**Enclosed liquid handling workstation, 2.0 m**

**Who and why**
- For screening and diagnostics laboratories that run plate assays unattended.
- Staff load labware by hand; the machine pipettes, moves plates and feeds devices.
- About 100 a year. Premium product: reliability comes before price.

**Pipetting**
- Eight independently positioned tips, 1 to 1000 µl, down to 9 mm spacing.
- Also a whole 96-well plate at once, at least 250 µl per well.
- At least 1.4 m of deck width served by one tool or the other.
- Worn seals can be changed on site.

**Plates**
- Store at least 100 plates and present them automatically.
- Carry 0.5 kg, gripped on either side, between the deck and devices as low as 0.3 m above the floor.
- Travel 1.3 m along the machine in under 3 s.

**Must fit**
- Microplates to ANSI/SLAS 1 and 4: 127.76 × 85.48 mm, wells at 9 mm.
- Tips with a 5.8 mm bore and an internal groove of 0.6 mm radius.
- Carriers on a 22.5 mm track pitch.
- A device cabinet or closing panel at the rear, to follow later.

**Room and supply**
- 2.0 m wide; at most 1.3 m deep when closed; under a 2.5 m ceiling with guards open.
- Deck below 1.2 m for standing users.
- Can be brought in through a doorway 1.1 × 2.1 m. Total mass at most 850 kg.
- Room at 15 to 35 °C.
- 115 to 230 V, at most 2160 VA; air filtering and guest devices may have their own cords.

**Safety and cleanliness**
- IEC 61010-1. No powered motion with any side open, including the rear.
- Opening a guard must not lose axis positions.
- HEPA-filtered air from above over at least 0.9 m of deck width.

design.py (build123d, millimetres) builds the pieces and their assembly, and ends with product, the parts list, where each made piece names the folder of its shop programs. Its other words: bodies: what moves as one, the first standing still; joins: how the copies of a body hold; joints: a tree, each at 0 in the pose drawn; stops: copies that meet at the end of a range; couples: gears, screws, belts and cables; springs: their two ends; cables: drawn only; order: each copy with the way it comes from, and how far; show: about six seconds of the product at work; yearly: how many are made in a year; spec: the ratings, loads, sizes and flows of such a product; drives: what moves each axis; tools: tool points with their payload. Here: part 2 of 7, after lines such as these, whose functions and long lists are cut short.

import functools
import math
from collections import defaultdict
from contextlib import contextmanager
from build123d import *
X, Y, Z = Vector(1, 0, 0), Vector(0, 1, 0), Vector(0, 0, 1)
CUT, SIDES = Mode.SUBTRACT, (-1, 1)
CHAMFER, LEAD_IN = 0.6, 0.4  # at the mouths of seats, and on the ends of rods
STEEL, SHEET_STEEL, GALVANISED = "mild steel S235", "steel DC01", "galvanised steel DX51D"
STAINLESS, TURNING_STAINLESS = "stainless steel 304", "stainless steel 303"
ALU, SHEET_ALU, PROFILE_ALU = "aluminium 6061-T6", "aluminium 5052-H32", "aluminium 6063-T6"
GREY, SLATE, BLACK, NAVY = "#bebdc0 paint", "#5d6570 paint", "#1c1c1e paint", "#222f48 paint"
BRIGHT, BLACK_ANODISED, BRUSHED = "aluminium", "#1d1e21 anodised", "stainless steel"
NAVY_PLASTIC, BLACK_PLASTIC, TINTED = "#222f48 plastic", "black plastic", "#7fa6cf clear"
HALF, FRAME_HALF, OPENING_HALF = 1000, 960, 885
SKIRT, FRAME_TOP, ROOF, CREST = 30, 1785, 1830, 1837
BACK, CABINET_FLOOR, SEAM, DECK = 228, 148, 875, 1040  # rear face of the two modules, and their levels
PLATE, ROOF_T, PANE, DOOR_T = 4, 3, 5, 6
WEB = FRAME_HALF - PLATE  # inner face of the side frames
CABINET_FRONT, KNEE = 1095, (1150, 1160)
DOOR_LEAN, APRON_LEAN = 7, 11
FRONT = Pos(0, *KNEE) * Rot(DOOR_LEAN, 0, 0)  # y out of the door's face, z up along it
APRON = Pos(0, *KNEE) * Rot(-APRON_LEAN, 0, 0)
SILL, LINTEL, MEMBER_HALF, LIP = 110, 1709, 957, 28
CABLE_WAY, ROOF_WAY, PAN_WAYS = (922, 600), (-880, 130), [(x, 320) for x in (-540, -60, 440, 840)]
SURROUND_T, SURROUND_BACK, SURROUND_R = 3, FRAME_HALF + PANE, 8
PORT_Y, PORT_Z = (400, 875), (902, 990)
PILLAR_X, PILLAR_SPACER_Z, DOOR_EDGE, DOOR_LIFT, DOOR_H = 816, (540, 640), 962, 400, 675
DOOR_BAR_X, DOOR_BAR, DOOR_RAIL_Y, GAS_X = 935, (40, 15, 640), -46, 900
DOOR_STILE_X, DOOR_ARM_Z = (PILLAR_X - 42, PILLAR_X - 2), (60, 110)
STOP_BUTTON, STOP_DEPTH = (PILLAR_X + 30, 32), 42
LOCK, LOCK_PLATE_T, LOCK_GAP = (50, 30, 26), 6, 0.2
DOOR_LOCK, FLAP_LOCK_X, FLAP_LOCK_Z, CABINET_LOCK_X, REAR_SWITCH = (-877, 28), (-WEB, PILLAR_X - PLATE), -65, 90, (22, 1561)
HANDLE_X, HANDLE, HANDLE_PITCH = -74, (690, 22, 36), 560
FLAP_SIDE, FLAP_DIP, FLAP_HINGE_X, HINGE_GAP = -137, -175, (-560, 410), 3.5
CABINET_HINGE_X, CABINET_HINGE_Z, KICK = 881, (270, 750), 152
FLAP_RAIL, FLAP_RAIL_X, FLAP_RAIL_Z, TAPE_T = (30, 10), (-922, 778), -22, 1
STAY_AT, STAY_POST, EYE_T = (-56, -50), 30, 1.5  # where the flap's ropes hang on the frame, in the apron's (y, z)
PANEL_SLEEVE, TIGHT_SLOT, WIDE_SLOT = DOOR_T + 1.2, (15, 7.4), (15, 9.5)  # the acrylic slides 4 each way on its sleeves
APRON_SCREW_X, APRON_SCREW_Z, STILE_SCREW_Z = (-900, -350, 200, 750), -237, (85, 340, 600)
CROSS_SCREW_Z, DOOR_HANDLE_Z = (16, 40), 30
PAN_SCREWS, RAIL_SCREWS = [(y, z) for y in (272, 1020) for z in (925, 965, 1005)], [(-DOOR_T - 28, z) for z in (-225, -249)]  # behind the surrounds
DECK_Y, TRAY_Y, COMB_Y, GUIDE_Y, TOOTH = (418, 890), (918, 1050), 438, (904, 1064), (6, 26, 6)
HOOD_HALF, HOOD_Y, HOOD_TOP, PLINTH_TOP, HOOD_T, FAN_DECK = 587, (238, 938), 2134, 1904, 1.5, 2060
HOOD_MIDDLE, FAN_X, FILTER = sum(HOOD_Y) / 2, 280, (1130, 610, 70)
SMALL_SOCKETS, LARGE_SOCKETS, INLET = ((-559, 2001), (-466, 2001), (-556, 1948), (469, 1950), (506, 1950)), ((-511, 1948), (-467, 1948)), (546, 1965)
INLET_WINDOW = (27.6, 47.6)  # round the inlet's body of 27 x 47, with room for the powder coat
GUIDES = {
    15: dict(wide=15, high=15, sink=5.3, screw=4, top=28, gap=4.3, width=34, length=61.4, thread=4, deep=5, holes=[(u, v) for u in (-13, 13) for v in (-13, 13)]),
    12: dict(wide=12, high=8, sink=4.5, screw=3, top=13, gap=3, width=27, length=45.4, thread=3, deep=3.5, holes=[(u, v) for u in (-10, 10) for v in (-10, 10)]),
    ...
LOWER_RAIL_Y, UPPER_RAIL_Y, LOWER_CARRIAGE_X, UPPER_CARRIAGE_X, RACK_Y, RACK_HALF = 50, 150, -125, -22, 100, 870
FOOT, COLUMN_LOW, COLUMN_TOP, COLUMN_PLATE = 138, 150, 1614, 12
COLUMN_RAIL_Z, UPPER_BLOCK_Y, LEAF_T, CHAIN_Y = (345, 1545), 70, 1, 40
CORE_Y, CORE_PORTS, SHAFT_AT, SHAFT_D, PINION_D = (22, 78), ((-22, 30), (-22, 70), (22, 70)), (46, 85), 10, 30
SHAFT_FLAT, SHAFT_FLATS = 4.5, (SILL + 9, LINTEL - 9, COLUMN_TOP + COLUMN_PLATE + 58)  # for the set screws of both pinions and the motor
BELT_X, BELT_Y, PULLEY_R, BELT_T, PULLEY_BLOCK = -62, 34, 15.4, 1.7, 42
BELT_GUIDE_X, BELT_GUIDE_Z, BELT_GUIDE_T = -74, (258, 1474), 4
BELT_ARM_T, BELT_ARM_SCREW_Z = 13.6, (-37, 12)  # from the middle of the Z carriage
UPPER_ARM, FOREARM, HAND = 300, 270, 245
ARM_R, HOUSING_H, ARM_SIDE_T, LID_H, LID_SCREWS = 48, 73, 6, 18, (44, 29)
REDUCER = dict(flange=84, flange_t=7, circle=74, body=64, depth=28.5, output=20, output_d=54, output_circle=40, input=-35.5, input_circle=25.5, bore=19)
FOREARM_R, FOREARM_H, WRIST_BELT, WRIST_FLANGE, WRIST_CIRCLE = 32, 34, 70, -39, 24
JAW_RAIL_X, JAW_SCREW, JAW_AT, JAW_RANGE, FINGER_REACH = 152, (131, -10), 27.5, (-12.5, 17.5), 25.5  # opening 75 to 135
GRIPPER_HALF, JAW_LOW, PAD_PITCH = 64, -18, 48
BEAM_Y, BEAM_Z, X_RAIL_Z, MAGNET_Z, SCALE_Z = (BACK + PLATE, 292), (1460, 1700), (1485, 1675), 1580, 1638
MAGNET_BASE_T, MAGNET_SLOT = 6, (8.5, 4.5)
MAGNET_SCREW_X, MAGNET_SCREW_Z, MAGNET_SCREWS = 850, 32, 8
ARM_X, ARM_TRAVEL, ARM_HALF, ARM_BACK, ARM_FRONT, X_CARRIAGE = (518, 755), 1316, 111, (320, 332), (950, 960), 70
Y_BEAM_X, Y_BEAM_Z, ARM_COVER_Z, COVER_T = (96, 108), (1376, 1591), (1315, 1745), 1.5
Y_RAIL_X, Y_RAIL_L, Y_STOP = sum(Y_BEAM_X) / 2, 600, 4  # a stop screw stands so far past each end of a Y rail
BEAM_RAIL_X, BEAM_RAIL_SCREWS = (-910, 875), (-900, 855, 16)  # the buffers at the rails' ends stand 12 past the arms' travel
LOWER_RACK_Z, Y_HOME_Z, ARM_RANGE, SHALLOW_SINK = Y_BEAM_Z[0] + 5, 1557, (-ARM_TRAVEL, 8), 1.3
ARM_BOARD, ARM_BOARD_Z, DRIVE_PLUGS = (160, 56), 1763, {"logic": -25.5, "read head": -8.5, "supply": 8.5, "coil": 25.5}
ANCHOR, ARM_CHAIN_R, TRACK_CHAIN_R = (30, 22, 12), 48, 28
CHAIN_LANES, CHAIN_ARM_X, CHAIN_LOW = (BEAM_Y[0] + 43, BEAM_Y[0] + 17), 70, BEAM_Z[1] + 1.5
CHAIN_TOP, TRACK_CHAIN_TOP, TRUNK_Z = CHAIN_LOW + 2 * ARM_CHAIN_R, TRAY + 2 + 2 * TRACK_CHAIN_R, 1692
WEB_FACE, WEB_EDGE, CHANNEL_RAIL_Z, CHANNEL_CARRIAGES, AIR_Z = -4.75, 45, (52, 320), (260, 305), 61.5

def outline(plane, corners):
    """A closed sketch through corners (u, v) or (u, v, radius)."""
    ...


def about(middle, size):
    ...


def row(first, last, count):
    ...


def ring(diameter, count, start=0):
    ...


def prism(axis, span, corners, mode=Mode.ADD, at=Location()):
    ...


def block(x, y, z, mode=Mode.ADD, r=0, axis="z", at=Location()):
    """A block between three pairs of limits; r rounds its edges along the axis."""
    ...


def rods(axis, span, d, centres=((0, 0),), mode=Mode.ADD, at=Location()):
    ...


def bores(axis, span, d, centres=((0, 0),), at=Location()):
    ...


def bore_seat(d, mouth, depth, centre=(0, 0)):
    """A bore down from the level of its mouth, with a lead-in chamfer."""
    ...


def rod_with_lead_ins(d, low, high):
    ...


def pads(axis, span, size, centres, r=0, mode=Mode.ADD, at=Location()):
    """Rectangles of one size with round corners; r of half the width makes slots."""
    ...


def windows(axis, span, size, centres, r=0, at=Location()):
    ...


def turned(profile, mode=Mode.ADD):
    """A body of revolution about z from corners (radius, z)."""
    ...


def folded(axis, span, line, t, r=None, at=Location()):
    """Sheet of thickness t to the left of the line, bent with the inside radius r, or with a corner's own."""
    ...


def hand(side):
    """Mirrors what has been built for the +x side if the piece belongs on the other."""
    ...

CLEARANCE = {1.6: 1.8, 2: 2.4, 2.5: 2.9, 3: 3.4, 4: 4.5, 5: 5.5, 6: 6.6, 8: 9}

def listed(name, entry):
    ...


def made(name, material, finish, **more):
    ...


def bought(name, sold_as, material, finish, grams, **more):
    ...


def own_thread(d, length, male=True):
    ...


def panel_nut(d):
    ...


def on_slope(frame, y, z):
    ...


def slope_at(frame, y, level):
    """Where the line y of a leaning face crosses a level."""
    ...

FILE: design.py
@made("Roof", SHEET_ALU, "#151a24 paint")
def make_roof():
    with BuildPart() as p:
        sheet = (ROOF - ROOF_T, ROOF)
        block((-DOOR_EDGE, DOOR_EDGE), (6, 1012), sheet, r=3)
        windows("z", sheet, (FILTER[0] / 2 - 50, FILTER[1] - 60), [(s * FAN_X, HOOD_MIDDLE) for s in SIDES], 15)
        bores("z", sheet, 30, [ROOF_WAY])
    return p.part


# ---------------------------------------------------------------- side surrounds, windows and front

def faceted(facets, inset):
    """The convex body behind facets (outward normal, a point on it), each drawn in by inset."""
    body = Solid.make_box(200, 1400, 2200, Plane((HALF - 150, 0, -100)))
    for normal, through in facets:
        body = body.split(Plane(Vector(through) - normal * inset, z_dir=normal), Keep.BOTTOM)
    return body


def surround_form(level, inset):
    """The U-shaped surround as a solid: inset 0 gives its outside, its wall's thickness the forming tool."""
    if level == "Upper":  # the outline and the window in (y, z), and the bevel (width, depth) along each side
        rim = [(BACK, SEAM - 80), slope_at(APRON, 0, SEAM - 80), KNEE, slope_at(FRONT, 0, CREST), (BACK, CREST)]
        bevels = [None, (62, 18), (62, 18), (22, 16), (12, 12)]
        light = [(296, SEAM - 140, 20), (960, SEAM - 140, 20), (1030, KNEE[1], 60), (966, 1758, 30), (296, 1758, 30)]
    else:
        rim = [(CABINET_FRONT, SEAM + 80), (BACK, SEAM + 80), (BACK, SKIRT - 2), (CABINET_FRONT, SKIRT - 2)]
        bevels = [None, (12, 12), (22, 16), (62, 18)]
        light = [(296, SEAM + 140, 20), (296, 110, 30), (982, 110, 30), (982, SEAM + 140, 20)]
    facets, slope = [(X, (HALF, 0, 0))], math.tan(math.radians(4))
    for a, b, bevel in zip(rim, rim[1:] + rim[:1], bevels):
        out = Vector(0, b[1] - a[1], a[0] - b[0]).normalized()
        facets.append(((out + X * slope).normalized(), (SURROUND_BACK, *a)))
        if bevel:
            facets.append(((out * bevel[1] + X * bevel[0]).normalized(), Vector(HALF, *a) - out * bevel[0]))
    with BuildPart() as frame:
        block((SURROUND_BACK - 10, HALF - inset), (0, 1400), (-100, 2000))
        with BuildSketch(Plane.YZ.offset(HALF - inset)) as opening:
            add(outline(Plane.XY, light))
            if inset:
                offset(amount=inset * (1 - slope))
        extrude(opening.sketch, amount=-60, taper=4, mode=CUT)
        fillet(frame.faces().sort_by(Axis.X)[-1].inner_wires()[0].edges(), SURROUND_R - inset)
    with BuildPart() as form:
        add(faceted(facets, SURROUND_R))
        offset(amount=SURROUND_R - inset, kind=Kind.ARC)
        add(frame.part, mode=Mode.INTERSECT)
    return form.part


def surround(level, side):
    with BuildPart() as p:
        add(surround_form(level, 0))
        add(surround_form(level, SURROUND_T), mode=CUT)
        block((SURROUND_BACK + 0.4, HALF + 1), (0, 1400), (SEAM + 1, CREST + 10) if level == "Upper" else (0, SEAM - 1), Mode.INTERSECT)
        hand(side)
    return p.part


@made("Left upper surround", "ABS", NAVY_PLASTIC)
def make_left_upper_surround():
    return surround("Upper", -1)


@made("Right upper surround", "ABS", NAVY_PLASTIC)
def make_right_upper_surround():
    return surround("Upper", 1)


@made("Left lower surround", "ABS", NAVY_PLASTIC)
def make_left_lower_surround():
    return surround("Lower", -1)


@made("Right lower surround", "ABS", NAVY_PLASTIC)
def make_right_lower_surround():
    return surround("Lower", 1)


@made("Surround block", "ABS", BLACK_PLASTIC)
def make_surround_block():
    with BuildPart() as p:
        rods("z", (0, HALF - SURROUND_T - SURROUND_BACK), 20)
    return p.part


def side_window(port):
    with BuildPart() as p:
        pane = (0, PANE)
        prism("x", pane, [(BACK + 4, SEAM + 1), slope_at(APRON, -8, SEAM + 1), on_slope(FRONT, -8, 0), (*slope_at(FRONT, -8, ROOF - 8), 15), (BACK + 4, ROOF - 8)])
        bores("x", pane, 6, PAN_SCREWS + [on_slope(APRON, y, z) for y, z in RAIL_SCREWS])  # clear the screws' tips
        if port:
            block(pane, PORT_Y, PORT_Z, CUT, 8, "x")
    return p.part


@made("Side window", "acrylic", TINTED)
def make_side_window():
    return side_window(False)


@made("Port window", "acrylic", TINTED)
def make_port_window():
    return side_window(True)


@made("Cabinet window", "acrylic", TINTED)
def make_cabinet_window():
    with BuildPart() as p:
        block((0, PANE), (BACK + 4, CABINET_FRONT - 4), (SKIRT + 2, SEAM - 1), r=8, axis="x")
    return p.part


@made("Port frame", "ABS", NAVY_PLASTIC)
def make_port_frame():
    with BuildPart() as p:
        wide, high = PORT_Y[1] - PORT_Y[0], PORT_Z[1] - PORT_Z[0]
        block(about(0, wide + 44), about(0, high + 44), (0, 30), r=20)
        block(about(0, wide), about(0, high), (0, 30), CUT, 10)
        chamfer(p.faces().sort_by(Axis.Z)[-1].edges(), 4)
    return p.part


@made("Port cover", SHEET_ALU, NAVY)
def make_port_cover():
    """Keeps hands out of the port; it comes off only with a key."""
    with BuildPart() as p:
        block(about(0, PORT_Y[1] - PORT_Y[0] + 36), about(0, PORT_Z[1] - PORT_Z[0] + 36), (0, 2), r=16)
    return p.part


def knee_line(depth):
    """The front's outline in (y, z) from its foot over the knee to the roof, depth behind the face."""
    return [slope_at(APRON, -depth, SEAM + 2), (KNEE[0] - depth, KNEE[1]), slope_at(FRONT, -depth, ROOF + 2)]


@made("Corner pillar", SHEET_ALU, NAVY)
def make_corner_pillar():
    with BuildPart() as p:
        foot, knee, top = knee_line(0)
        folded("x", (PILLAR_X, DOOR_EDGE), [foot, (*knee, 20), (*top, 9), (1014, top[1])], 3)
        block((GAS_X - 14, DOOR_EDGE), (-70, 5), (DOOR_H - 14, DOOR_H + 20), CUT, at=FRONT)  # the door's bar rises here
        bores("y", (-3, 0), 22.3, [STOP_BUTTON], at=FRONT)
    return p.part


@made("Pillar spacer", ALU, BRIGHT)
def make_pillar_spacer():
    with BuildPart() as p:
        rods("z", (0, -DOOR_RAIL_Y - 3), 12)
    return p.part


@made("Pillar shim", SHEET_ALU, BRIGHT)
def make_pillar_shim():
    with BuildPart() as p:
        block((-25, 25), (0, 3), (-20, 20), r=3, axis="y")
    return p.part


@bought("Button nut", "panel nut M22 x 1", STAINLESS, BRUSHED, 3.3, threads=own_thread(22, 2.5, False))
def make_button_nut():
    return panel_nut(22)


@bought("Stop button", "latching lit stop button 22 mm with two contacts and plug, 24 V", STAINLESS, BRUSHED, 45, threads=own_thread(22, 16))
def make_stop_button():
    with BuildPart() as p:
        turned([(0, 2), (8, 2), (8, 1), (9.5, 1), (9.5, 2.5), (12.5, 2), (13, 0), (11, 0), (11, -16), (10, -16), (10, 10 - STOP_DEPTH), (8, 10 - STOP_DEPTH), (8, -STOP_DEPTH), (0, -STOP_DEPTH)])
    return p.part


@made("Door pane", "acrylic", "#d4e4f2 clear")
def make_door_pane():
    with BuildPart() as p:
        back = math.radians(DOOR_LEAN)
        folded("x", (-DOOR_EDGE, PILLAR_X - 2), [(0, 3), (0, DOOR_H + 2), (-52 * math.cos(back), DOOR_H + 2 + 52 * math.sin(back))], DOOR_T, 20)
        sheet, stile = (-DOOR_T, 0), sum(DOOR_STILE_X) / 2
        windows("y", sheet, TIGHT_SLOT, [(-DOOR_BAR_X, z) for z in CROSS_SCREW_Z] + [(HANDLE_X + s * HANDLE_PITCH / 2, DOOR_HANDLE_Z) for s in SIDES], TIGHT_SLOT[1] / 2)
        windows("y", sheet, WIDE_SLOT, [(-DOOR_BAR_X, STILE_SCREW_Z[-1])] + [(stile, z) for z in STILE_SCREW_Z[1:]], WIDE_SLOT[1] / 2)
    return p.part


@made("Door bar", ALU, GREY)
def make_door_bar():
    with BuildPart() as p:
        block(about(0, DOOR_BAR[0]), (0, DOOR_BAR[1]), (0, DOOR_BAR[2]))
    return p.part


@made("Door cross bar", ALU, BLACK_ANODISED)
def make_door_cross_bar():
    with BuildPart() as p:
        block((-DOOR_BAR_X - DOOR_BAR[0] / 2, DOOR_STILE_X[0]), (0, 12), (0, 50))
    return p.part


@made("Door stile", ALU, BLACK_ANODISED)
def make_door_stile():
    """Backs the pane's edge beside the pillar; its arm reaches the door's bar above the stop button."""
    with BuildPart() as p:
        (inner, edge), (low, high), end = DOOR_STILE_X, DOOR_ARM_Z, DOOR_BAR_X + DOOR_BAR[0] / 2
        prism("y", (0, 12), [(inner, 3), (edge, 3), (edge, low, 6), (end, low, 2), (end, high, 2), (edge, high, 6), (edge, DOOR_BAR[2], 2), (inner, DOOR_BAR[2], 2)])
    return p.part


@made("Door spacer", ALU, BRIGHT)
def make_door_spacer():
    with BuildPart() as p:
        rods("z", (0, 12), 14)
    return p.part


@made("Handle", ALU, BRIGHT)
def make_handle():
    with BuildPart() as p:
        length, deep, high = HANDLE
        block(about(0, length), (0, deep), about(0, high), r=9, axis="y")
        chamfer(p.faces().sort_by(Axis.Y)[-1].edges(), 3)
        for s in SIDES:  # finger grips
            block(about(0, HANDLE_PITCH - 40), (0, 12), (s * 8, s * 30), CUT, 7, "y")
    return p.part


GAS_SPRING = "gas spring 18/8 with eyes, stroke 400, 80 N, with friction stop"
GAS_LOW, GAS_HIGH = 12, DOOR_LIFT + DOOR_BAR[2] - 12


@bought("Gas spring tube", GAS_SPRING, "steel", "black paint", 330)
def make_gas_spring_tube():
    with BuildPart() as p:
        rods("z", (16, 580), 18)
        block((-7, 7), (-18, 4), (-8, 18), r=6, axis="y")
        bores("z", (150, 580), 8)
    return p.part


@bought("Gas spring rod", GAS_SPRING, "steel", "chrome", 190)
def make_gas_spring_rod():
    with BuildPart() as p:
        rods("z", (150 + DOOR_LIFT + GAS_LOW - GAS_HIGH, -6), 8)
        block((-4, DOOR_BAR_X - DOOR_BAR[0] / 2 - GAS_X), (-7, 7), (-8, 8), r=6, axis="x")
    return p.part


def flap_edge(gap):
    """The seam between flap and apron, with its dip in the middle, in the apron's frame."""
    left, right = HANDLE_X - 690, HANDLE_X + 690
    return [(-DOOR_EDGE, FLAP_SIDE + gap), (left - gap / 2, FLAP_SIDE + gap, 6), (left + 36 - gap / 2, FLAP_DIP + gap, 6),
            (right - 36 + gap / 2, FLAP_DIP + gap, 6), (right + gap / 2, FLAP_SIDE + gap, 6), (PILLAR_X - 2, FLAP_SIDE + gap)]


@made("Loading flap", "acrylic", "#3d5674 clear")
def make_loading_flap():
    with BuildPart() as p:
        prism("y", (-DOOR_T, 0), [*flap_edge(HINGE_GAP), (PILLAR_X - 2, -3), (-DOOR_EDGE, -3)])
    return p.part


@made("Flap rail", ALU, BLACK_ANODISED)
def make_flap_rail():
    """Backs the flap's free edge, and hangs on a rope at each end when the flap is open."""
    with BuildPart() as p:
        block(FLAP_RAIL_X, (-FLAP_RAIL[0], 0), about(0, FLAP_RAIL[1]))
    return p.part


@bought("Flap tape", "double-sided acrylic foam tape 10 x 1", "foam", BLACK_PLASTIC, 14)
def make_flap_tape():
    """It shears as the acrylic grows and shrinks along the rail."""
    with BuildPart() as p:
        block(FLAP_RAIL_X, (-TAPE_T, 0), about(0, FLAP_RAIL[1]))
    return p.part


@bought("Stay eye", "swaged eye for M5 on a coated stainless wire rope 2 mm, 600 N", STAINLESS, BRUSHED, 1.2)
def make_stay_eye():
    with BuildPart() as p:
        rods("z", (0, EYE_T), 10)
        block((0, 14), (-2, 2), (0, EYE_T))
    return p.part


@bought("Stay post", f"spacer sleeve 5.3 x 12 x {STAY_POST}", "aluminium", BRIGHT, 7)
def make_stay_post():
    return sleeve(12, 5.3, (0, STAY_POST))


@bought("Panel sleeve", "flanged spacer sleeve 5.3 x 7 x 6.2, flange 18 x 1", STAINLESS, BRUSHED, 2.6)
def make_panel_sleeve():
    """It is 0.2 longer than the acrylic is thick, so that its screw doesn't clamp the panel."""
    with BuildPart() as p:
        turned([(2.65, 0), (3.5, 0), (3.5, PANEL_SLEEVE - 1), (9, PANEL_SLEEVE - 1), (9, PANEL_SLEEVE), (2.65, PANEL_SLEEVE)])
    return p.part


@made("Apron", "acrylic", "#30445f plastic")
def make_apron():
    with BuildPart() as p:
        prism("y", (-DOOR_T, 0), [*flap_edge(-HINGE_GAP), (PILLAR_X - 2, -287), (-DOOR_EDGE, -287)])
        windows("y", (-DOOR_T, 0), TIGHT_SLOT, [(x, APRON_SCREW_Z) for x in APRON_SCREW_X], TIGHT_SLOT[1] / 2)
    return p.part


@made("Apron rail", STEEL, SLATE)
def make_apron_rail():
    with BuildPart() as p:
        folded("z", (-262, -212), [(WEB, -DOOR_T - 40), (WEB, -DOOR_T), (-WEB, -DOOR_T), (-WEB, -DOOR_T - 40)], PLATE)
        folded("x", about(0, 2 * WEB - 140), [(-DOOR_T - 22, -272), (-DOOR_T, -272), (-DOOR_T, -250)], PLATE)
    return p.part


HINGE = "friction hinge with a 90 degree stop, 2 N m"


@bought("Hinge base", HINGE, "zinc", "black paint", 35)
def make_hinge_base():
    with BuildPart() as p:
        block((-25, 25), (-6, -3), (-30, -HINGE_GAP))
        rods("y", (-12, -6), 9, [(s * 16, -18) for s in SIDES])
        for s in SIDES:
            rods("x", (s * 10.2, s * 25), 6)
            block((s * 10.2, s * 25), (-6, -1), (-HINGE_GAP, 0))
        rods("x", (-11, 11), 3)
        prism("x", (2.3, 6), [(-5, -20), (-5, -6), (-6.3, -6), (-6.3, 12), (-13, 12), (-13, -20)])
        rods("x", (-2, 3), 3, [ring(26, 1, 135)[0]])
    return p.part


@bought("Hinge leaf", HINGE, "zinc", "black paint", 30)
def make_hinge_leaf():
    with BuildPart() as p:
        block((-25, 25), (-6, -3), (HINGE_GAP, 30))
        rods("y", (-12, -6), 9, [(s * 16, 18) for s in SIDES])
        rods("x", (-10, 10), 6)
        block((-10, 10), (-6, -1), (0, HINGE_GAP))
        prism("x", (-2, 2), [(-5, 1), (-5, 16), (-17, 16, 10), (-17, -14, 8), (-6.3, -14), (-6.3, 1)])
        with BuildSketch(Plane.YZ.offset(-2)) as slot:
            SlotArc(Edge.make_circle(13, Plane.XY, 135, 225), 3.05)
        extrude(slot.sketch, amount=4, mode=CUT)
        bores("x", (-10, 10), 3.05)
    return p.part


@made("Cabinet front", SHEET_ALU, NAVY)
def make_cabinet_front():
    with BuildPart() as p:
        sheet, inner = (CABINET_FRONT - 2, CABINET_FRONT), CABINET_HINGE_X + HINGE_GAP
        block((-DOOR_EDGE, DOOR_EDGE), sheet, (SKIRT, SEAM - 2))
        block((-inner, inner), sheet, (KICK - 4, SEAM + 10), CUT, 4, "y")
    return p.part


@made("Cabinet door", "acrylic", "#33445a plastic")
def make_cabinet_door():
    with BuildPart() as p:
        half = (SEAM - 3 - KICK) / 2
        block((-half, half), (-DOOR_T / 2, DOOR_T / 2), (HINGE_GAP, CABINET_HINGE_X - 2), r=4, axis="y")
    return p.part


@bought("Junction block", "passive junction block, four M8 sockets, 24 V", "PBT", BLACK_PLASTIC, 70)
def make_junction_block():
    with BuildPart() as p:
        block((-14, 14), (-48, 48), (0, 13), r=4)
        sockets = [(0, v) for v in row(-27, 27, 4)]
        rods("z", (13, 19), 11, sockets)
        bores("z", (10, 19), 7, sockets)
    return p.part


@bought("Guard switch", "coded magnetic guard switch, two channels, 24 V, on within 15 mm", "PBT", "#c0281e plastic", 30)
def make_guard_switch():
    with BuildPart() as p:
        block((-18, 18), (-12, 12), (0, 13), r=3)
    return p.part


@bought("Guard lock", "magnetic guard lock with coded two-channel sensor, 24 V 4 W, holds 300 N", "aluminium", "black paint", 150)
def make_guard_lock():
    """Its pole face is y = 0."""
    with BuildPart() as p:
        block(about(0, LOCK[0]), (-LOCK[1], 0), (0, LOCK[2]), r=2)
    return p.part


DOOR_LOCK_H = -DOOR_RAIL_Y - DOOR_T - 12 - LOCK_PLATE_T - LOCK_GAP


@bought("Door lock", "magnetic shear lock for sliding guards, with coded two-channel sensor, 24 V 4 W, holds 500 N", "aluminium", "black paint", 130)
def make_door_lock():
    with BuildPart() as p:
        block(about(0, LOCK[0]), (-12, 12), (0, DOOR_LOCK_H), r=2)
    return p.part


@bought("Lock plate", "coded armature plate for a magnetic guard lock", "steel", "zinc steel", 55)
def make_lock_plate():
    with BuildPart() as p:
        block(about(0, LOCK[0]), (-12, 12), (0, LOCK_PLATE_T), r=2)
    return p.part


@made("Lock bracket", STEEL, SLATE)
def make_lock_bracket():
    """Holds the flap's second lock, beyond the 72 tracks that are loaded from the front."""
    with BuildPart() as p:
        x, rear = FLAP_LOCK_X[1], TRAY_Y[1] - 65
        low, high = (on_slope(APRON, -16, FLAP_LOCK_Z + s * 36) for s in SIDES)
        folded("y", (rear, rear + 60), [(x, DECK + 35), (x, DECK), (x + 38, DECK)], PLATE)
        prism("x", (x, x + PLATE), [(rear, low[1]), (*low, 3), (*high, 3), (high[0] - 40, high[1], 10), (rear, DECK + 35)])
    return p.part


# ---------------------------------------------------------------- filter hood

@made("Hood plinth", SHEET_STEEL, GREY)
def make_hood_plinth():
    """One of two rails between which the main filter lies."""
    with BuildPart() as p:
        folded("x", about(0, 2 * HOOD_HALF), [(0, PLINTH_TOP - ROOF), (0, 0), (44, 0)], 2)
    return p.part


@made("Hood shell", SHEET_STEEL, GREY)
def make_hood_shell():
    with BuildPart() as p:
        low, rear = PLINTH_TOP - 40, (HOOD_Y[0], HOOD_Y[0] + HOOD_T)
        folded("x", about(0, 2 * HOOD_HALF), [(HOOD_Y[1], low), (HOOD_Y[1], HOOD_TOP), (HOOD_Y[0], HOOD_TOP), (HOOD_Y[0], low)], HOOD_T, 20)
        bores("y", rear, 16.3, SMALL_SOCKETS)
        bores("y", rear, 24.3, LARGE_SOCKETS)
        windows("y", rear, INLET_WINDOW, [INLET], 2)
        windows("z", (HOOD_TOP - HOOD_T, HOOD_TOP), (12, 150), [(x, HOOD_MIDDLE + y) for x in row(-440, 440, 23) for y in (-85, 85)], 6)  # air inlet
    return p.part


@made("Fan deck", SHEET_ALU, GREY)
def make_fan_deck():
    with BuildPart() as p:
        half = (HOOD_Y[1] - HOOD_Y[0]) / 2 - HOOD_T
        folded("x", about(0, 2 * HOOD_HALF - 12), [(half, -24), (half, 0), (-half, 0), (-half, -24)], 2)
        folded("y", about(0, 2 * half - 12), [(HOOD_HALF, -24), (HOOD_HALF, 0), (-HOOD_HALF, 0), (-HOOD_HALF, -24)], 2)
        bores("z", (-2, 0), 190, [(s * FAN_X, 0) for s in SIDES])
    return p.part


@made("Hood end", "ABS", NAVY_PLASTIC)
def make_hood_end():
    with BuildPart() as p:
        half = (HOOD_Y[1] - HOOD_Y[0]) / 2 - 2
        prism("x", (0, 10), [(-half, 1), (half, 1), (half, HOOD_TOP - ROOF - 1, 24), (-half, HOOD_TOP - ROOF - 1, 24)])
    return p.part


@bought("Main filter", "HEPA filter H14, 1130 x 610 x 70, with gaskets", "glass fibre in an aluminium frame", "white plastic", 5500)
def make_main_filter():
    with BuildPart() as p:
        block(about(0, FILTER[0]), about(0, FILTER[1]), (0, FILTER[2]))
        for z in (0, FILTER[2] - 6):
            block(about(0, FILTER[0] - 40), about(0, FILTER[1] - 40), (z, z + 6), CUT)
        block(about(0, FILTER[0]), about(0, FILTER[1] + 60), (2, 5))  # its fixing flanges
    return p.part


@bought("Prefilter", "prefilter panel G4, 940 x 360 x 25", "polyester fleece in a frame", "white plastic", 500)
def make_prefilter():
    with BuildPart() as p:
        block((-470, 470), (-180, 180), (0, 25))
        block((-495, 495), (-180, 180), (0, 3))
        block((-455, 455), (-165, 165), (0, 4), CUT)  # only its frame lies on the deck
    return p.part


@bought("Hood fan", "radial EC fan 220 mm, 100 to 240 V 85 W, with motor and guard", "PA6", BLACK_PLASTIC, 1900)
def make_hood_fan():
    with BuildPart() as p:
        block((-125, 125), (-125, 125), (-3, 0), r=15)
        rods("z", (-12, -3), 220)
        bores("z", (-12, 0), 160)
        rods("z", (-75, -71), 220)
        rods("z", (-71, -20), 90)
        for k in range(7):
            block((80, 108), (-1, 1), (-71, -12), at=Rot(0, 0, k * 360 / 7))
    return p.part


@bought("Small panel nut", "panel nut M16 x 1", "brass", "chrome", 3, threads=own_thread(16, 2.5, False))
def make_small_panel_nut():
    return panel_nut(16)


@bought("Large panel nut", "panel nut M24 x 1", "brass", "chrome", 3.5, threads=own_thread(24, 2.5, False))
def make_large_panel_nut():
    return panel_nut(24)


@bought("Small socket", "round panel socket, 16 mm, 4 poles", "brass", "chrome", 18, threads=own_thread(16, 14))
def make_small_socket():
    with BuildPart() as p:
        turned([(0, 1), (6, 1), (6, 5), (8.5, 5), (10, 2), (10, 0), (8, 0), (8, -14), (0, -14)])
        rods("z", (1, 4), 9)
    return p.part


@bought("Large socket", "round panel socket, 24 mm, with cap", "PA6", BLACK_PLASTIC, 25, threads=own_thread(24, 18))
def make_large_socket():
    with BuildPart() as p:
        turned([(0, 8), (9, 8), (9, 11), (13, 11), (13, 4), (17, 4), (17, 0), (12, 0), (12, -18), (0, -18)])
    return p.part


@bought("Mains inlet", "screw-mounted IEC 60320 C14 inlet with switch and fuse, 250 V 10 A", "PA6", BLACK_PLASTIC, 35)
def make_mains_inlet():
    with BuildPart() as p:
        prism("z", (0, 3), [(0, -37, 5), (15, -25), (15, 25), (0, 37, 5), (-15, 25), (-15, -25)])
        block((-13.5, 13.5), (-23.5, 23.5), (-24, 0), r=2)
        prism("z", (-13, 3), [(-12, 5), (12, 5), (12, 16), (7, 21), (-7, 21), (-12, 16)], CUT)
        pads("z", (-13, -1), (2, 4), [(-7, 11), (7, 11), (0, 15)])
        block((-9, 9), (-21, -9), (3, 6))
    return p.part


@bought("Power brick", "desk power supply 100 to 240 V, 24 V, 220 W", "PC", BLACK_PLASTIC, 1100)
def make_power_brick():
    with BuildPart() as p:
        block((-105, 105), (-42, 42), (0, 46), r=6)
        chamfer(p.faces().sort_by(Axis.Z)[-1].edges(), 3)
        rods("x", (105, 130), 12, [(0, 16)])
    return p.part

# ---------------------------------------------------------------- guides, bearings and belts

def rail_section(size, play=0):
    w, h = GUIDES[size]["wide"] / 2 + play, GUIDES[size]["high"]
    half = [(w, -play), (w, 0.45 * h), (w - 0.1 * h, 0.58 * h), (w - 0.1 * h, 0.68 * h), (w, 0.8 * h), (w, h + play)]
    return half + [(-y, z) for y, z in half[::-1]]


def rail(size, length):
    with BuildPart() as p:
        prism("x", about(0, length), rail_section(size))
    return p.part


def carriage(size):
    g = GUIDES[size]
    with BuildPart() as p:
        block(about(0, 0.66 * g["length"]), about(0, g["width"]), (g["gap"], g["top"]))
        block(about(0, g["length"]), about(0, 0.96 * g["width"]), (g["gap"], 0.95 * g["top"]))
        prism("x", about(0, g["length"]), rail_section(size, 0.06), CUT)
    return p.part


def guide_part(name, size, grams):
    return bought(name, f"profile rail with carriages, size {size}, cut and drilled to order", "bearing steel", "ground steel", grams)


@guide_part("Carriage 15", 15, 180)
def make_carriage_15():
    return carriage(15)


@guide_part("Carriage 12", 12, 54)
def make_carriage_12():
    return carriage(12)


@guide_part("Carriage 9", 9, 16)
def make_carriage_9():
    return carriage(9)


@guide_part("Carriage 7", 7, 10)
def make_carriage_7():
    return carriage(7)


@guide_part("Carriage 5", 5, 4)
def make_carriage_5():
    return carriage(5)


@guide_part("Long rail", 15, 2540)
def make_long_rail():
    return rail(15, 2 * OPENING_HALF - 10)


@guide_part("Beam rail", 15, 2580)
def make_beam_rail():
    return rail(15, BEAM_RAIL_X[1] - BEAM_RAIL_X[0])


@guide_part("Column rail", 15, 1750)
def make_column_rail():
    return rail(15, COLUMN_RAIL_Z[1] - COLUMN_RAIL_Z[0])


@guide_part("Door rail", 12, 410)
def make_door_rail():
    return rail(12, 630)


@guide_part("Lift rail", 12, 520)
def make_lift_rail():
    return rail(12, 800)


@guide_part("Head rail", 12, 165)
def make_head_rail():
    return rail(12, 256)


@guide_part("Channel rail", 7, 58)
def make_channel_rail():
    return rail(7, CHANNEL_RAIL_Z[1] - CHANNEL_RAIL_Z[0])


@guide_part("Jaw rail", 9, 45)
def make_jaw_rail():
    return rail(9, 2 * GRIPPER_HALF - 9)


@guide_part("Y rail", 5, 85)
def make_y_rail():
    return rail(5, Y_RAIL_L)


def sleeve(outer, inner, span):
    with BuildPart() as p:
        rods("z", span, outer)
        bores("z", span, inner)
    return p.part


@listed("Shaft bearing outer", {"bought": "BEARING 6000"})
def make_shaft_bearing_outer():
    return sleeve(26, 15.3, (0, 8))


@listed("Shaft bearing inner", {"bought": "BEARING 6000"})
def make_shaft_bearing_inner():
    return sleeve(15.1, 10, (0, 8))


@listed("Wrist bearing outer", {"bought": "BEARING 6802"})
def make_wrist_bearing_outer():
    return sleeve(24, 18.1, (0, 5))


@listed("Wrist bearing inner", {"bought": "BEARING 6802"})
def make_wrist_bearing_inner():
    return sleeve(17.9, 15, (0, 5))


def d_section(d, flat, span, mode=Mode.ADD):
    """A round with one flat, which lies so far from the axis."""
    with BuildSketch(Plane.XY.offset(span[0])) as section:
        Circle(d / 2)
        with Locations((flat + d / 2, 0)):
            Rectangle(d, d, mode=CUT)
    extrude(section.sketch, amount=span[1] - span[0], mode=mode)


def pulley(r, teeth, face, bore, hub=None, flat=None):
    with BuildPart() as p:
        rods("z", about(0, face), 2 * r)
        bores("z", about(0, face), 3.2 * r / teeth, ring(2 * r - 1.6 * r / teeth, teeth))
        for s in SIDES:
            rods("z", (s * face / 2, s * (face / 2 + 1.5)), 2 * r + 4)
        if hub:
            rods("z", (-face / 2 - 1.5 - hub[1], -face / 2), hub[0])
        d_section(bore, flat or bore, (-30, 30), CUT)
    return p.part


def belt(r1, r2, centres, thick, wide):
    """Round two pulleys, the second at x = centres; its teeth are not drawn"""
    lean = math.asin((r1 - r2) / centres)
    with BuildPart() as p:
        for extra, mode in ((thick, Mode.ADD), (0, CUT)):
            (a, b), (u, v) = (r1 + extra, r2 + extra), (math.sin(lean), math.cos(lean))
            with BuildSketch(Plane.XY.offset(-wide / 2)) as loop:
                with BuildLine():
                    ThreePointArc((a * u, a * v), (-a, 0), (a * u, -a * v))
                    Line((a * u, -a * v), (centres + b * u, -b * v))
                    ThreePointArc((centres + b * u, -b * v), (centres + b, 0), (centres + b * u, b * v))
                    Line((centres + b * u, b * v), (a * u, a * v))
                make_face()
            extrude(loop.sketch, amount=wide, mode=mode)
    return p.part


@bought("Buffer", "rubber buffer 20 x 30 with M6 stud", "rubber", "black rubber", 20, threads=own_thread(6, 6))
def make_buffer():
    with BuildPart() as p:
        turned([(0, 30), (8, 30), (10, 27), (10, 0), (3, 0), (3, -6), (0, -6)])
    return p.part


@bought("Chain anchor", "end bracket with strain relief for an energy chain 22 x 12, harnessed with flat high-flex cables", "PA6", BLACK_PLASTIC, 8)
def make_chain_anchor():
    with BuildPart() as p:
        block(about(0, ANCHOR[0]), about(0, ANCHOR[1]), (0, ANCHOR[2]), r=2)
    return p.part


ANCHOR_RISE = TRACK_CHAIN_TOP - LINTEL + GUIDES[15]["top"]


@bought("Anchor spacer", f"spacer sleeve 3.2 x 7 x {ANCHOR_RISE}", "aluminium", BRIGHT, 1)
def make_anchor_spacer():
    return sleeve(7, 3.2, (0, ANCHOR_RISE))


# ---------------------------------------------------------------- track gripper: column

TRACK_RACK = "rack set module 1.5: polyamide rack 1740 long on a steel core 8 x 8, steel pinion of 20 teeth"


@bought("Track rack", TRACK_RACK, "PA6", "#1d5c4a plastic", 1310)
def make_track_rack():
    """Its screws pass through the core, which keeps the pitch in damp and dry air."""
    with BuildPart() as p:
        pitch = 1.5 * math.pi
        teeth = [(k * pitch + u - RACK_HALF, v) for k in range(int(2 * RACK_HALF / pitch)) for u, v in ((0.3, 2), (pitch / 2 + 0.3, -1))]
        with BuildSketch():
            Polygon((-RACK_HALF, 20), (-RACK_HALF, 2), *teeth, (RACK_HALF - 0.5, 2), (RACK_HALF, 2), (RACK_HALF, 20), align=None)  # pointed teeth
        extrude(amount=15)
    return p.part


@bought("Track pinion", TRACK_RACK, "steel", "blackened steel", 60)
def make_track_pinion():
    return sleeve(PINION_D - 2.4, SHAFT_D + 0.02, (0, 14))


@made("Column core", PROFILE_ALU, BLACK_ANODISED)
def make_column_core():
    with BuildPart() as p:
        (rear, front), length = CORE_Y, (0, COLUMN_TOP - COLUMN_LOW)
        prism("z", length, [(-30, rear, 1), (4, rear, 1), (30, 36, 1), (30, front, 1), (-30, front, 1)])
        prism("z", length, [(-15, 30, 3), (2, 30, 3), (22, 41, 3), (22, 63, 3), (15, 63, 3), (15, 68, 1.5), (-15, 68, 1.5), (-15, 63, 3), (-22, 63, 3), (-22, 37, 3), (-15, 37, 3)], CUT)
    return p.part


@made("Column foot", ALU, BRIGHT)
def make_column_foot():
    with BuildPart() as p:
        prism("z", (0, COLUMN_PLATE), [(-159, 24, 4), (20, 24, 4), (66, 50, 4), (66, 140, 4), (-159, 140, 4)])
        bore_seat(25.98, COLUMN_PLATE, 8, SHAFT_AT)  # N7
        bores("z", (0, COLUMN_PLATE), 22, [SHAFT_AT])
    return p.part


@made("Column head", ALU, BRIGHT)
def make_column_head():
    with BuildPart() as p:
        prism("z", (0, COLUMN_PLATE), [(-112, 20, 3), (40, 20, 3), (84, 50, 4), (84, 190, 4), (-112, 190, 4)])
        bores("z", (0, COLUMN_PLATE), 14, [SHAFT_AT, (-100, 75)])
        bores("z", (0, COLUMN_PLATE), 8, [(UPPER_CARRIAGE_X + u, UPPER_RAIL_Y + v) for u, v in GUIDES[15]["holes"]])  # a driver reaches the carriage's screws
    return p.part


@made("Column cover", SHEET_ALU, BLACK)
def make_column_cover():
    with BuildPart() as p:
        face = (CORE_Y[0] - 2, CORE_Y[0])
        folded("z", (COLUMN_LOW + 1, COLUMN_TOP - 1), [(-20, face[0]), (6, face[0]), (62, 47), (62, 92)], 2)
        prism("y", face, [(0, COLUMN_TOP - 1), (-111, COLUMN_TOP - 1, 4), (-111, 1490, 6), (-82, 1455, 6), (-82, 255, 6), (-106, 225, 6), (-106, 122, 6), (0, 122, 6)])
        bores("y", face, 3, [(BELT_GUIDE_X + 2, z) for z in (1438, 1446)] + [(-103, z) for z in (1500, 1604)])
    return p.part


UPPER_BLOCK_H = LINTEL - GUIDES[15]["top"] - LEAF_T - COLUMN_TOP - COLUMN_PLATE


@made("Upper block", ALU, BLACK_ANODISED)
def make_upper_block():
    with BuildPart() as p:
        block((-20, 20), (-10, 10), (0, UPPER_BLOCK_H))
    return p.part


@made("Guide leaf", "stainless spring steel 301", BRUSHED)
def make_guide_leaf():
    """Links the column to its upper carriage: stiff along and across the track, it gives 2 mm up or down with the welded frame."""
    with BuildPart() as p:
        block((-20, 20), (CHAIN_Y - ANCHOR[1] / 2, UPPER_RAIL_Y + 20), (0, LEAF_T), r=3)
    return p.part


@bought("Column stop", "buffer block 40 x 16 x 20, polyurethane with two steel screw sleeves", "polyurethane", BLACK_PLASTIC, 22)
def make_column_stop():
    with BuildPart() as p:
        block((-20, 20), (0, 16), (-10, 10))
    return p.part


@made("Track shaft", "hardened shaft steel", "ground steel")
def make_track_shaft():
    with BuildPart() as p:
        add(rod_with_lead_ins(SHAFT_D, SILL + 2, LINTEL - 2))
        for z in SHAFT_FLATS:
            block((SHAFT_FLAT, SHAFT_D), about(0, SHAFT_D), about(z, 8), CUT)
    return p.part


TRACK_MOTOR = "servo motor 48 V 200 W with drive, multi-turn absolute encoder and 5:1 bevel gearhead, hollow shaft 10"


@bought("Track motor", TRACK_MOTOR, "aluminium", "black paint", 1900)
def make_track_motor():
    with BuildPart() as p:
        block((-24, 24), (-24, 24), (0, 54), r=4)
        block((-36, 36), (-20, 20), (0, 6), r=4)
        block((-30, 30), (24, 128), (0, 60), r=7, axis="y")
        block((-12, 12), (100, 120), (60, 66))
        bores("z", (0, 54), 20.2)
    return p.part


@bought("Track motor output", TRACK_MOTOR, "steel", "bright steel", 110)
def make_track_motor_output():
    return sleeve(20, SHAFT_D + 0.02, (1, 62))


@made("Belt guide", "acetal (POM)", BLACK_PLASTIC)
def make_belt_guide():
    """Keeps the edge of the belt's free run off the cover."""
    with BuildPart() as p:
        block((-8, 8), about(0, BELT_GUIDE_T), (-21, 21), r=3, axis="y")
    return p.part


@made("Pulley block", ALU, BLACK_ANODISED)
def make_pulley_block():
    with BuildPart() as p:
        block((-32, 32), (0, 40), about(0, 2 * PULLEY_BLOCK), r=3, axis="y")
        block((-20, 20), (0, 28), (-60, 24), CUT, 8, "y")
        bores("y", (37.5, 40), 26)  # pilot of a size 40 planetary gearhead
        bores("y", (0, 40), 14)
    return p.part


LIFT_MOTOR = "servo motor 48 V 100 W with drive, multi-turn absolute encoder, spring-applied brake and 10:1 planetary gearhead"


@bought("Column motor", LIFT_MOTOR, "aluminium", "black paint", 1150)
def make_column_motor():
    with BuildPart() as p:
        rods("z", (0, 2), 26)
        rods("z", (-48, 0), 40)
        block((-20, 20), (-20, 20), (-124, -48), r=5)
        rods("z", (-158, -124), 39)  # brake and encoder
        bores("z", (-40, 2), 10.1)
    return p.part


@bought("Column motor shaft", LIFT_MOTOR, "steel", "bright steel", 50)
def make_column_motor_shaft():
    with BuildPart() as p:
        rods("z", (-40, 10), 10)
        d_section(10, 4, (10, 37))
    return p.part


@bought("Column pulley", "timing pulley HTD 5M, 20 teeth, 15 mm belt, bore 10 with flat, short hub with set screw thread", "aluminium", BRIGHT, 38)
def make_column_pulley():
    return pulley(PULLEY_R, 20, 17, 10.02, (23, 5.5), 4.02)


IDLER = "toothed idler HTD 5M, 20 teeth, on ball bearings and a flanged eccentric axle"


@bought("Idler axle", IDLER, "steel", "bright steel", 110)
def make_idler_axle():
    with BuildPart() as p:
        turned([(0, 37), (5, 37), (5, 2), (13, 2), (13, 0), (21, 0), (21, -9), (0, -9)])
    return p.part


@bought("Idler", IDLER, "aluminium", BRIGHT, 45)
def make_idler():
    return pulley(PULLEY_R, 20, 17, 10.05)


@bought("Column belt", "timing belt HTD 5M, 15 wide, 2860 long, steel cords", "rubber", "black rubber", 150, flexible=True)
def make_column_belt():
    return belt(PULLEY_R, PULLEY_R, COLUMN_TOP - COLUMN_LOW - 2 * PULLEY_BLOCK, BELT_T, 15)


@made("Shoulder bracket", ALU, BLACK_ANODISED)
def make_shoulder_bracket():
    with BuildPart() as p:
        prism("z", (0, 14), [(-64, -42), (34, -42), (34, 34, 30), (-34, 34, 30), (-34, -10, 12), (-64, -30)])
        block((-64, 10), (-42, -30), (14, 72))
        bores("z", (0, 14), 26)
    return p.part


@made("Belt arm", ALU, BLACK_ANODISED)
def make_belt_arm():
    """It deepens toward the bracket, where its two screws stand far apart against the moment of the belt's pull."""
    with BuildPart() as p:
        low = BELT_ARM_SCREW_Z[0] - 8
        prism("x", (0, BELT_ARM_T), [(25, -20), (60, -20, 10), (104, low, 5), (118, low), (118, 20), (25, 20)])
        block((0, BELT_T), (0, 43), (-20, 20), CUT)
    return p.part


@bought("Belt clamp", "toothed clamp plate for HTD 5M, 15 wide, 8 teeth", "aluminium", BLACK_ANODISED, 13)
def make_belt_clamp():
    with BuildPart() as p:
        block((-4, 0), (25, 56), (-20, 20), r=2, axis="x")  # its teeth are not drawn
    return p.part


# ---------------------------------------------------------------- track gripper: arm

STRAIN_WAVE = "strain wave reducer, hollow unit 17, 50 to 1, 16 N m, bore 19"


@bought("Reducer housing", STRAIN_WAVE, "alloy steel", "grey steel", 680)
def make_reducer_housing():
    r = REDUCER
    with BuildPart() as p:
        rods("z", (-r["depth"], r["output"] - 1), r["body"])
        chamfer(p.edges().filter_by(GeomType.CIRCLE), 0.8)
        rods("z", (0, r["flange_t"]), r["flange"])
        bores("z", (2, r["output"]), r["output_d"] + 0.2)
        bores("z", (-r["depth"], 2), 24.2)
    return p.part


@bought("Reducer output", STRAIN_WAVE, "bearing steel", "bright steel", 200)
def make_reducer_output():
    return sleeve(REDUCER["output_d"], 24.2, (2.1, REDUCER["output"]))


@bought("Reducer input", STRAIN_WAVE, "alloy steel", "bright steel", 120)
def make_reducer_input():
    r = REDUCER
    with BuildPart() as p:
        rods("z", (r["input"], r["output"] + 1), 24)
        rods("z", (r["input"], -r["depth"] - 0.1), 32)
        bores("z", (r["input"], r["output"] + 1), r["bore"])
        add(Solid.make_cone(r["bore"] / 2 + CHAMFER, r["bore"] / 2, CHAMFER, Plane.XY.offset(r["input"])), mode=CUT)
    return p.part


FRAMELESS = "frameless torque motor 60 x 10, bore 33, 0.35 N m, 0.5 N m at 24 V 2.5 A, Hall sensors"


@bought("Joint stator", FRAMELESS, "electrical steel", "copper", 150)
def make_joint_stator():
    with BuildPart() as p:
        turned([(21, -5), (22, -9), (25, -9), (26, -5), (30, -5), (30, 5), (28, 5), (27, 9), (22, 9), (21, 5)])
    return p.part


@bought("Joint rotor", FRAMELESS, "steel", "bright steel", 45)
def make_joint_rotor():
    return sleeve(40.8, 33, (-6, 6))


ENCODER = "absolute magnetic ring encoder, 17 bit, with batteryless multi-turn counter, 3.3 V, bore 32"


@bought("Encoder head", ENCODER, "FR4", "#1f6b3a plastic", 8)
def make_encoder_head():
    return sleeve(57.96, 45, (0, 4))


@bought("Encoder ring", ENCODER, "steel", "blackened steel", 14)
def make_encoder_ring():
    return sleeve(44, 32, (0, 3))


@made("Rotor hub", ALU, BRIGHT)
def make_rotor_hub():
    """Its spigot centres it in the reducer's input; motor rotor and encoder ring each stop on a shoulder."""
    with BuildPart() as p:
        pilot = REDUCER["bore"] / 2 - 0.01
        turned([(8.5, 3), (pilot - 0.3, 3), (pilot, 2.4), (pilot, 0), (18.5, 0), (18.5, -10.5), (16.48, -10.5), (16.48, -26.6), (16.3, -27), (15.98, -27), (15.98, -30.5), (15.6, -31), (8.5, -31)])
    return p.part


@bought("Cable tube", "flanged cable protection tube 14 x 12 x 96 with rounded mouths, for a hollow reducer 17", "PA6", BLACK_PLASTIC, 8)
def make_cable_tube():
    """It stands still in the fast shaft."""
    with BuildPart() as p:
        top = HOUSING_H + REDUCER["output"] + 1
        turned([(6, -2, 1.5), (10, -2), (10, 0), (7, 0), (7, top), (6, top, 0.9)])
        block((8, 47), (-15, 15), (-2, 0), r=4)
        bores("z", (-2, 0), 10, [(26, -1)])  # encoder leads
    return p.part


@made("Joint housing", ALU, BLACK_ANODISED)
def make_joint_housing():
    """Shoulder and elbow share it; the reducer's seat is z = 0."""
    with BuildPart() as p:
        span, flat = (-HOUSING_H, 0), ARM_R - ARM_SIDE_T
        prism("z", span, [(-ARM_R, -ARM_R, ARM_R), (0, -ARM_R), (0, ARM_R), (-ARM_R, ARM_R, ARM_R)])
        block((0, 52), (-flat, flat), span)
        bore_seat(REDUCER["body"] + 0.04, 0, 29.5)
        bore_seat(60.04, -29.5, 27.5)
        bores("z", span, 54)
        bores("z", (-HOUSING_H, -62), 58.04)  # the encoder's head stops on this step
        add(Solid.make_cone(29.02 + CHAMFER, 29.02, CHAMFER, Plane.XY.offset(-HOUSING_H)), mode=CUT)
        bores("x", (20, 52), 8, [(0, -38)])  # motor leads
    return p.part


@made("Arm side", ALU, BLACK_ANODISED)
def make_arm_side():
    with BuildPart() as p:
        block((0.2, UPPER_ARM - 0.2), (0, ARM_SIDE_T), about(0, HOUSING_H))
    return p.part


@made("Arm lid", ALU, BLACK_ANODISED)
def make_arm_lid():
    with BuildPart() as p:
        size, middle = (UPPER_ARM + 2 * ARM_R, 2 * ARM_R), [(UPPER_ARM / 2, 0)]
        pads("z", (0, LID_H), size, middle, ARM_R)
        chamfer(p.faces().sort_by(Axis.Z)[-1].edges(), 15 * math.tan(math.radians(30)), 15, reference=p.faces().sort_by(Axis.Z)[-1])
        bores("z", (0, 7.5), REDUCER["flange"] + 1)
        bores("z", (0, 10.5), 81)
        bores("z", (0, LID_H), REDUCER["body"] + 2)
        block((56, UPPER_ARM - 56), (-35, 35), (0, 15), CUT, 10)
        block((UPPER_ARM - 70, UPPER_ARM + 22), (-20, 20), (0, 15), CUT, 10)  # the cables leave the other joint here
    return p.part


@made("Forearm", ALU, BLACK_ANODISED)
def make_forearm():
    with BuildPart() as p:
        wrist = [(FOREARM, 0)]
        pads("z", (-FOREARM_H, 0), (FOREARM + 2 * FOREARM_R, 2 * FOREARM_R), [(FOREARM / 2, 0)], FOREARM_R)
        block((34, FOREARM + 40), (-40, 40), (-1.5, 0), CUT)
        block((42, FOREARM - 20), (-24, 24), (-31, 0), CUT, 6)
        block((FOREARM - 40, FOREARM + 24), (-24, 24), (-22, 0), CUT, 23)
        bore_seat(23.98, -22, 10, wrist[0])  # N7
        bores("z", (-FOREARM_H, 0), 21, wrist)
        bores("z", (-24, 0), 26)
        block((0, 50), (-5, 5), (-24, 0), CUT)
    return p.part


@made("Forearm cover", SHEET_ALU, BLACK_ANODISED)
def make_forearm_cover():
    with BuildPart() as p:
        end = FOREARM + FOREARM_R
        prism("z", (-1.5, 0), [(34.5, -FOREARM_R), (end, -FOREARM_R, FOREARM_R), (end, FOREARM_R, FOREARM_R), (34.5, FOREARM_R)])
    return p.part


@made("Wrist shaft", TURNING_STAINLESS, BRUSHED)
def make_wrist_shaft():
    with BuildPart() as p:
        turned([(4, 0), (16, 0), (16, 4), (8.75, 4), (8.75, 7), (7.505, 7), (7.505, 32.5), (7, 33), (4, 33)])
    return p.part


WRIST_MOTOR = "flat brushless gear motor 44 mm, 24 V 10 W, 50:1, 0.6 N m, with multi-turn absolute encoder"


@bought("Wrist motor", WRIST_MOTOR, "steel", "bright steel", 110)
def make_wrist_motor():
    with BuildPart() as p:
        rods("z", (0, 13.5), 44)
        pads("z", (0, 3), (62, 10), [(0, 0)], 5)
        bores("z", (3, 13.5), 5.05)
    return p.part


@bought("Wrist motor shaft", WRIST_MOTOR, "steel", "bright steel", 4)
def make_wrist_motor_shaft():
    with BuildPart() as p:
        rods("z", (3, 14), 5)
        d_section(5, 2, (14, 25))
    return p.part


@bought("Wrist pinion", "timing pulley HTD 3M, 16 teeth, 6 mm belt, bore 5 with flat, no hub", "aluminium", BRIGHT, 5)
def make_wrist_pinion():
    return pulley(7.3, 16, 7, 5.03, flat=2.02)


@bought("Wrist pulley", "timing pulley HTD 3M, 32 teeth, 6 mm belt, bore 15, with set screw thread", "aluminium", BRIGHT, 16)
def make_wrist_pulley():
    return pulley(14.9, 32, 7, 15.03, (17.9, 6))


@bought("Wrist belt", "timing belt HTD 3M, 6 wide, 213 long", "rubber", "black rubber", 4, flexible=True)
def make_wrist_belt():
    return belt(7.3, 14.9, WRIST_BELT, 1.2, 6)


@made("Gripper body", ALU, BLACK_ANODISED)
def make_gripper_body():
    with BuildPart() as p:
        half = GRIPPER_HALF
        prism("z", (-15, 0), [(-20, -20, 19), (112, -20, 8), (112, -half, 4), (170, -half, 4), (170, half, 4), (112, half, 4), (112, 20, 8), (-20, 20, 19)])
        block((-30, 112), (-70, 70), (-15, -7), CUT)
        block((116, 166), (4 - half, half - 4), (-15, -3), CUT, 3)
        block((-5, 124), (-5, 5), (-15, -3), CUT, 4.5)  # cable groove
        bores("z", (-15, 0), 8)
    return p.part


@bought("Cable bush", "cable bush 6.4 x 8 x 3", "PA6", BLACK_PLASTIC, 0.1)
def make_cable_bush():
    return sleeve(7.96, 6.4, (-3, 0))


@made("Jaw", ALU, BLACK_ANODISED)
def make_jaw():
    with BuildPart() as p:
        x, z = JAW_SCREW
        prism("y", (-8.5, 8.5), [(x - 7, JAW_LOW), (164, JAW_LOW), (164, JAW_LOW + 5), (x + 7, JAW_LOW + 5, 3.5), (x + 7, -4), (x - 7, -4)])
        bores("y", (-8.5, 8.5), 6.05, [JAW_SCREW])
    return p.part


@made("Finger", "stainless steel 420", "blackened steel")
def make_finger():
    with BuildPart() as p:
        inner, outer, tip = FINGER_REACH - 5, FINGER_REACH + 5, HAND + PAD_PITCH / 2 + 6
        prism("z", (-1.5, 1.5), [(139, -10, 2), (168, -10, 4), (192, inner, 10), (tip, inner, 4), (tip, outer, 4), (182, outer, 10), (160, 10, 6), (139, 10, 2)])
    return p.part


@bought("Grip pad", "rubber-covered pin 6 x 14 with M3 stud", "rubber", "black rubber", 2, threads=[{"male": True, "d": 3, "pitch": 0.5, "from": [0, 0, 0], "to": [0, 0, -3]}])
def make_grip_pad():
    with BuildPart() as p:
        turned([(0, 14), (2.5, 14), (3, 13), (3, 0), (1.5, 0), (1.5, -3), (0, -3)])
    return p.part


def can_motor(d, length, thread, thread_length, shaft):
    """A round motor that stands on z = 0 and is screwed in by its threaded nose."""
    with BuildPart() as p:
        rods("z", (0, length), d)
        chamfer(p.edges().filter_by(GeomType.CIRCLE), CHAMFER)
        rods("z", (-thread_length, 0), thread)
        bores("z", (-thread_length, 10), shaft + 0.05)
    return p.part


def spindle(d, low, high=10):
    with BuildPart() as p:
        rods("z", (low, high), d)
    return p.part


JAW_DRIVE = "gear motor 13 mm, 24 V, with encoder, self-locking right and left lead screw 3 x 1 and two nuts"


@bought("Jaw motor", JAW_DRIVE, "steel", "brass", 16, threads=own_thread(7, 4))
def make_jaw_motor():
    return can_motor(13, 20, 7, 4, 3)


@bought("Jaw screw", JAW_DRIVE, STAINLESS, BRUSHED, 7)
def make_jaw_screw():
    return spindle(3, 7 - 2 * GRIPPER_HALF)


@bought("Jaw nut", JAW_DRIVE, "bronze", "brass", 2)
def make_jaw_nut():
    return sleeve(6, 3.05, (-6, 6))


# ---------------------------------------------------------------- pipetting arms

@made("X beam", PROFILE_ALU, BRIGHT)
def make_x_beam():
    with BuildPart() as p:
        length, deep, high = about(0, 1900), BEAM_Y[1] - BEAM_Y[0], BEAM_Z[1] - BEAM_Z[0]
        block(length, (0, deep), (0, high), r=2, axis="x")
        for low, top in ((8, 50), (58, 182), (190, 232)):
            block(length, (8, deep - 10), (low, top), CUT, 4, "x")
    return p.part


LINEAR_MOTOR = "linear motor 48 V, 90 N, 250 N peak: magnet track 1760 long and coil"
MAGNET_SPOTS = [(x, MAGNET_SCREW_Z * (-1) ** k) for k, x in enumerate(row(-MAGNET_SCREW_X, MAGNET_SCREW_X, MAGNET_SCREWS))]


@bought("Magnet track", LINEAR_MOTOR, "steel", "bright steel", 9200)
def make_magnet_track():
    """A round hole near its middle places it on the beam; the other screws stand in slots."""
    with BuildPart() as p:
        base, fixed = (0, MAGNET_BASE_T), MAGNET_SPOTS[MAGNET_SCREWS // 2]
        block((-880, 880), base, (-38, 38))
        pads("y", (MAGNET_BASE_T, 10), (28, 50), [(x, 0) for x in row(-864, 864, 55)])
        bores("y", base, CLEARANCE[4], [fixed])
        windows("y", base, MAGNET_SLOT, [spot for spot in MAGNET_SPOTS if spot != fixed], MAGNET_SLOT[1] / 2)
    return p.part


@bought("Motor coil", LINEAR_MOTOR, "copper in resin", BLACK_PLASTIC, 1000)
def make_motor_coil():
    with BuildPart() as p:
        block((-80, 80), (-17, 0), (-27, 27), r=3, axis="y")
    return p.part


SCALE = "linear encoder, 1 um, with reference mark: steel tape 1760 long and read head"


@bought("Scale tape", SCALE, "steel", "brass", 70)
def make_scale_tape():
    with BuildPart() as p:
        block((-880, 880), (0, 0.5), (-5, 5))
    return p.part


@bought("Read head", SCALE, "zinc", "black paint", 40)
def make_read_head():
    with BuildPart() as p:
        block((-18, 18), (-26.5, 0), (-7, 7))
    return p.part


@bought("Beam stop", "buffer block 40 x 22 x 20, polyurethane with two steel screw sleeves", "polyurethane", BLACK_PLASTIC, 30)
def make_beam_stop():
    with BuildPart() as p:
        block((-10, 10), (0, 22), (-20, 20))
    return p.part


@made("Cable tray", SHEET_STEEL, GREY)
def make_cable_tray():
    with BuildPart() as p:
        folded("x", (-865, 865), [(2, 20), (2, 0), (58, 0), (58, 20)], 1.5, 2)
    return p.part


def chain_arm(lane):
    """Bridges the servo drive and carries the arm's board; its tongue tows the energy chain, and ends with that chain's lane."""
    with BuildPart() as p:
        face, (inner, outer), low = ARM_BACK[1], about(CHAIN_ARM_X, ANCHOR[0]), 1696
        arch, top = ARM_BOARD_Z - ARM_BOARD[1] / 2 - 3, CHAIN_TOP - 5
        folded("x", (inner, outer), [(face + 2, low), (face + 2, CHAIN_TOP), (lane - ANCHOR[1] / 2 - 1, CHAIN_TOP)], 2)
        prism("y", (face, face + 2), [(-outer, low), (-inner, low), (-inner, arch, 6), (inner, arch, 6), (inner, low), (outer, low), (outer, top), (-outer, top, 3)])
    return p.part


@made("Chain arm", STAINLESS, BRUSHED)
def make_chain_arm():
    return chain_arm(CHAIN_LANES[1])


@made("Short chain arm", STAINLESS, BRUSHED)
def make_short_chain_arm():
    return chain_arm(CHAIN_LANES[0])


@bought("Arm bumper", "self-adhesive polyurethane bumper 12 x 8", "polyurethane", BLACK_PLASTIC, 1)
def make_arm_bumper():
    with BuildPart() as p:
        turned([(0, 0), (6, 0), (5, 8, 2), (0, 8)])
    return p.part


@made("Arm back", ALU, BLACK_ANODISED)
def make_arm_back():
    with BuildPart() as p:
        plate = (0, ARM_BACK[1] - ARM_BACK[0])
        block(about(0, 2 * ARM_HALF), plate, (0, 1715 - Y_BEAM_Z[0]), r=4, axis="y")
        windows("y", plate, (120, 50), [(0, 45)], 10)
    return p.part


@made("Y beam", ALU, BLACK_ANODISED)
def make_y_beam():
    with BuildPart() as p:
        plate, high = about(0, Y_BEAM_X[1] - Y_BEAM_X[0]), Y_BEAM_Z[1] - Y_BEAM_Z[0]
        length = ARM_FRONT[0] - ARM_BACK[1]
        block(plate, about(0, length), (0, high))
        windows("x", plate, (110, high - 80), [(y, high / 2) for y in row(-210, 210, 4)], 20)
        bores("x", plate, 5, [(0, Y_HOME_Z - Y_BEAM_Z[0])])  # the mark that each channel's home sensor finds
    return p.part
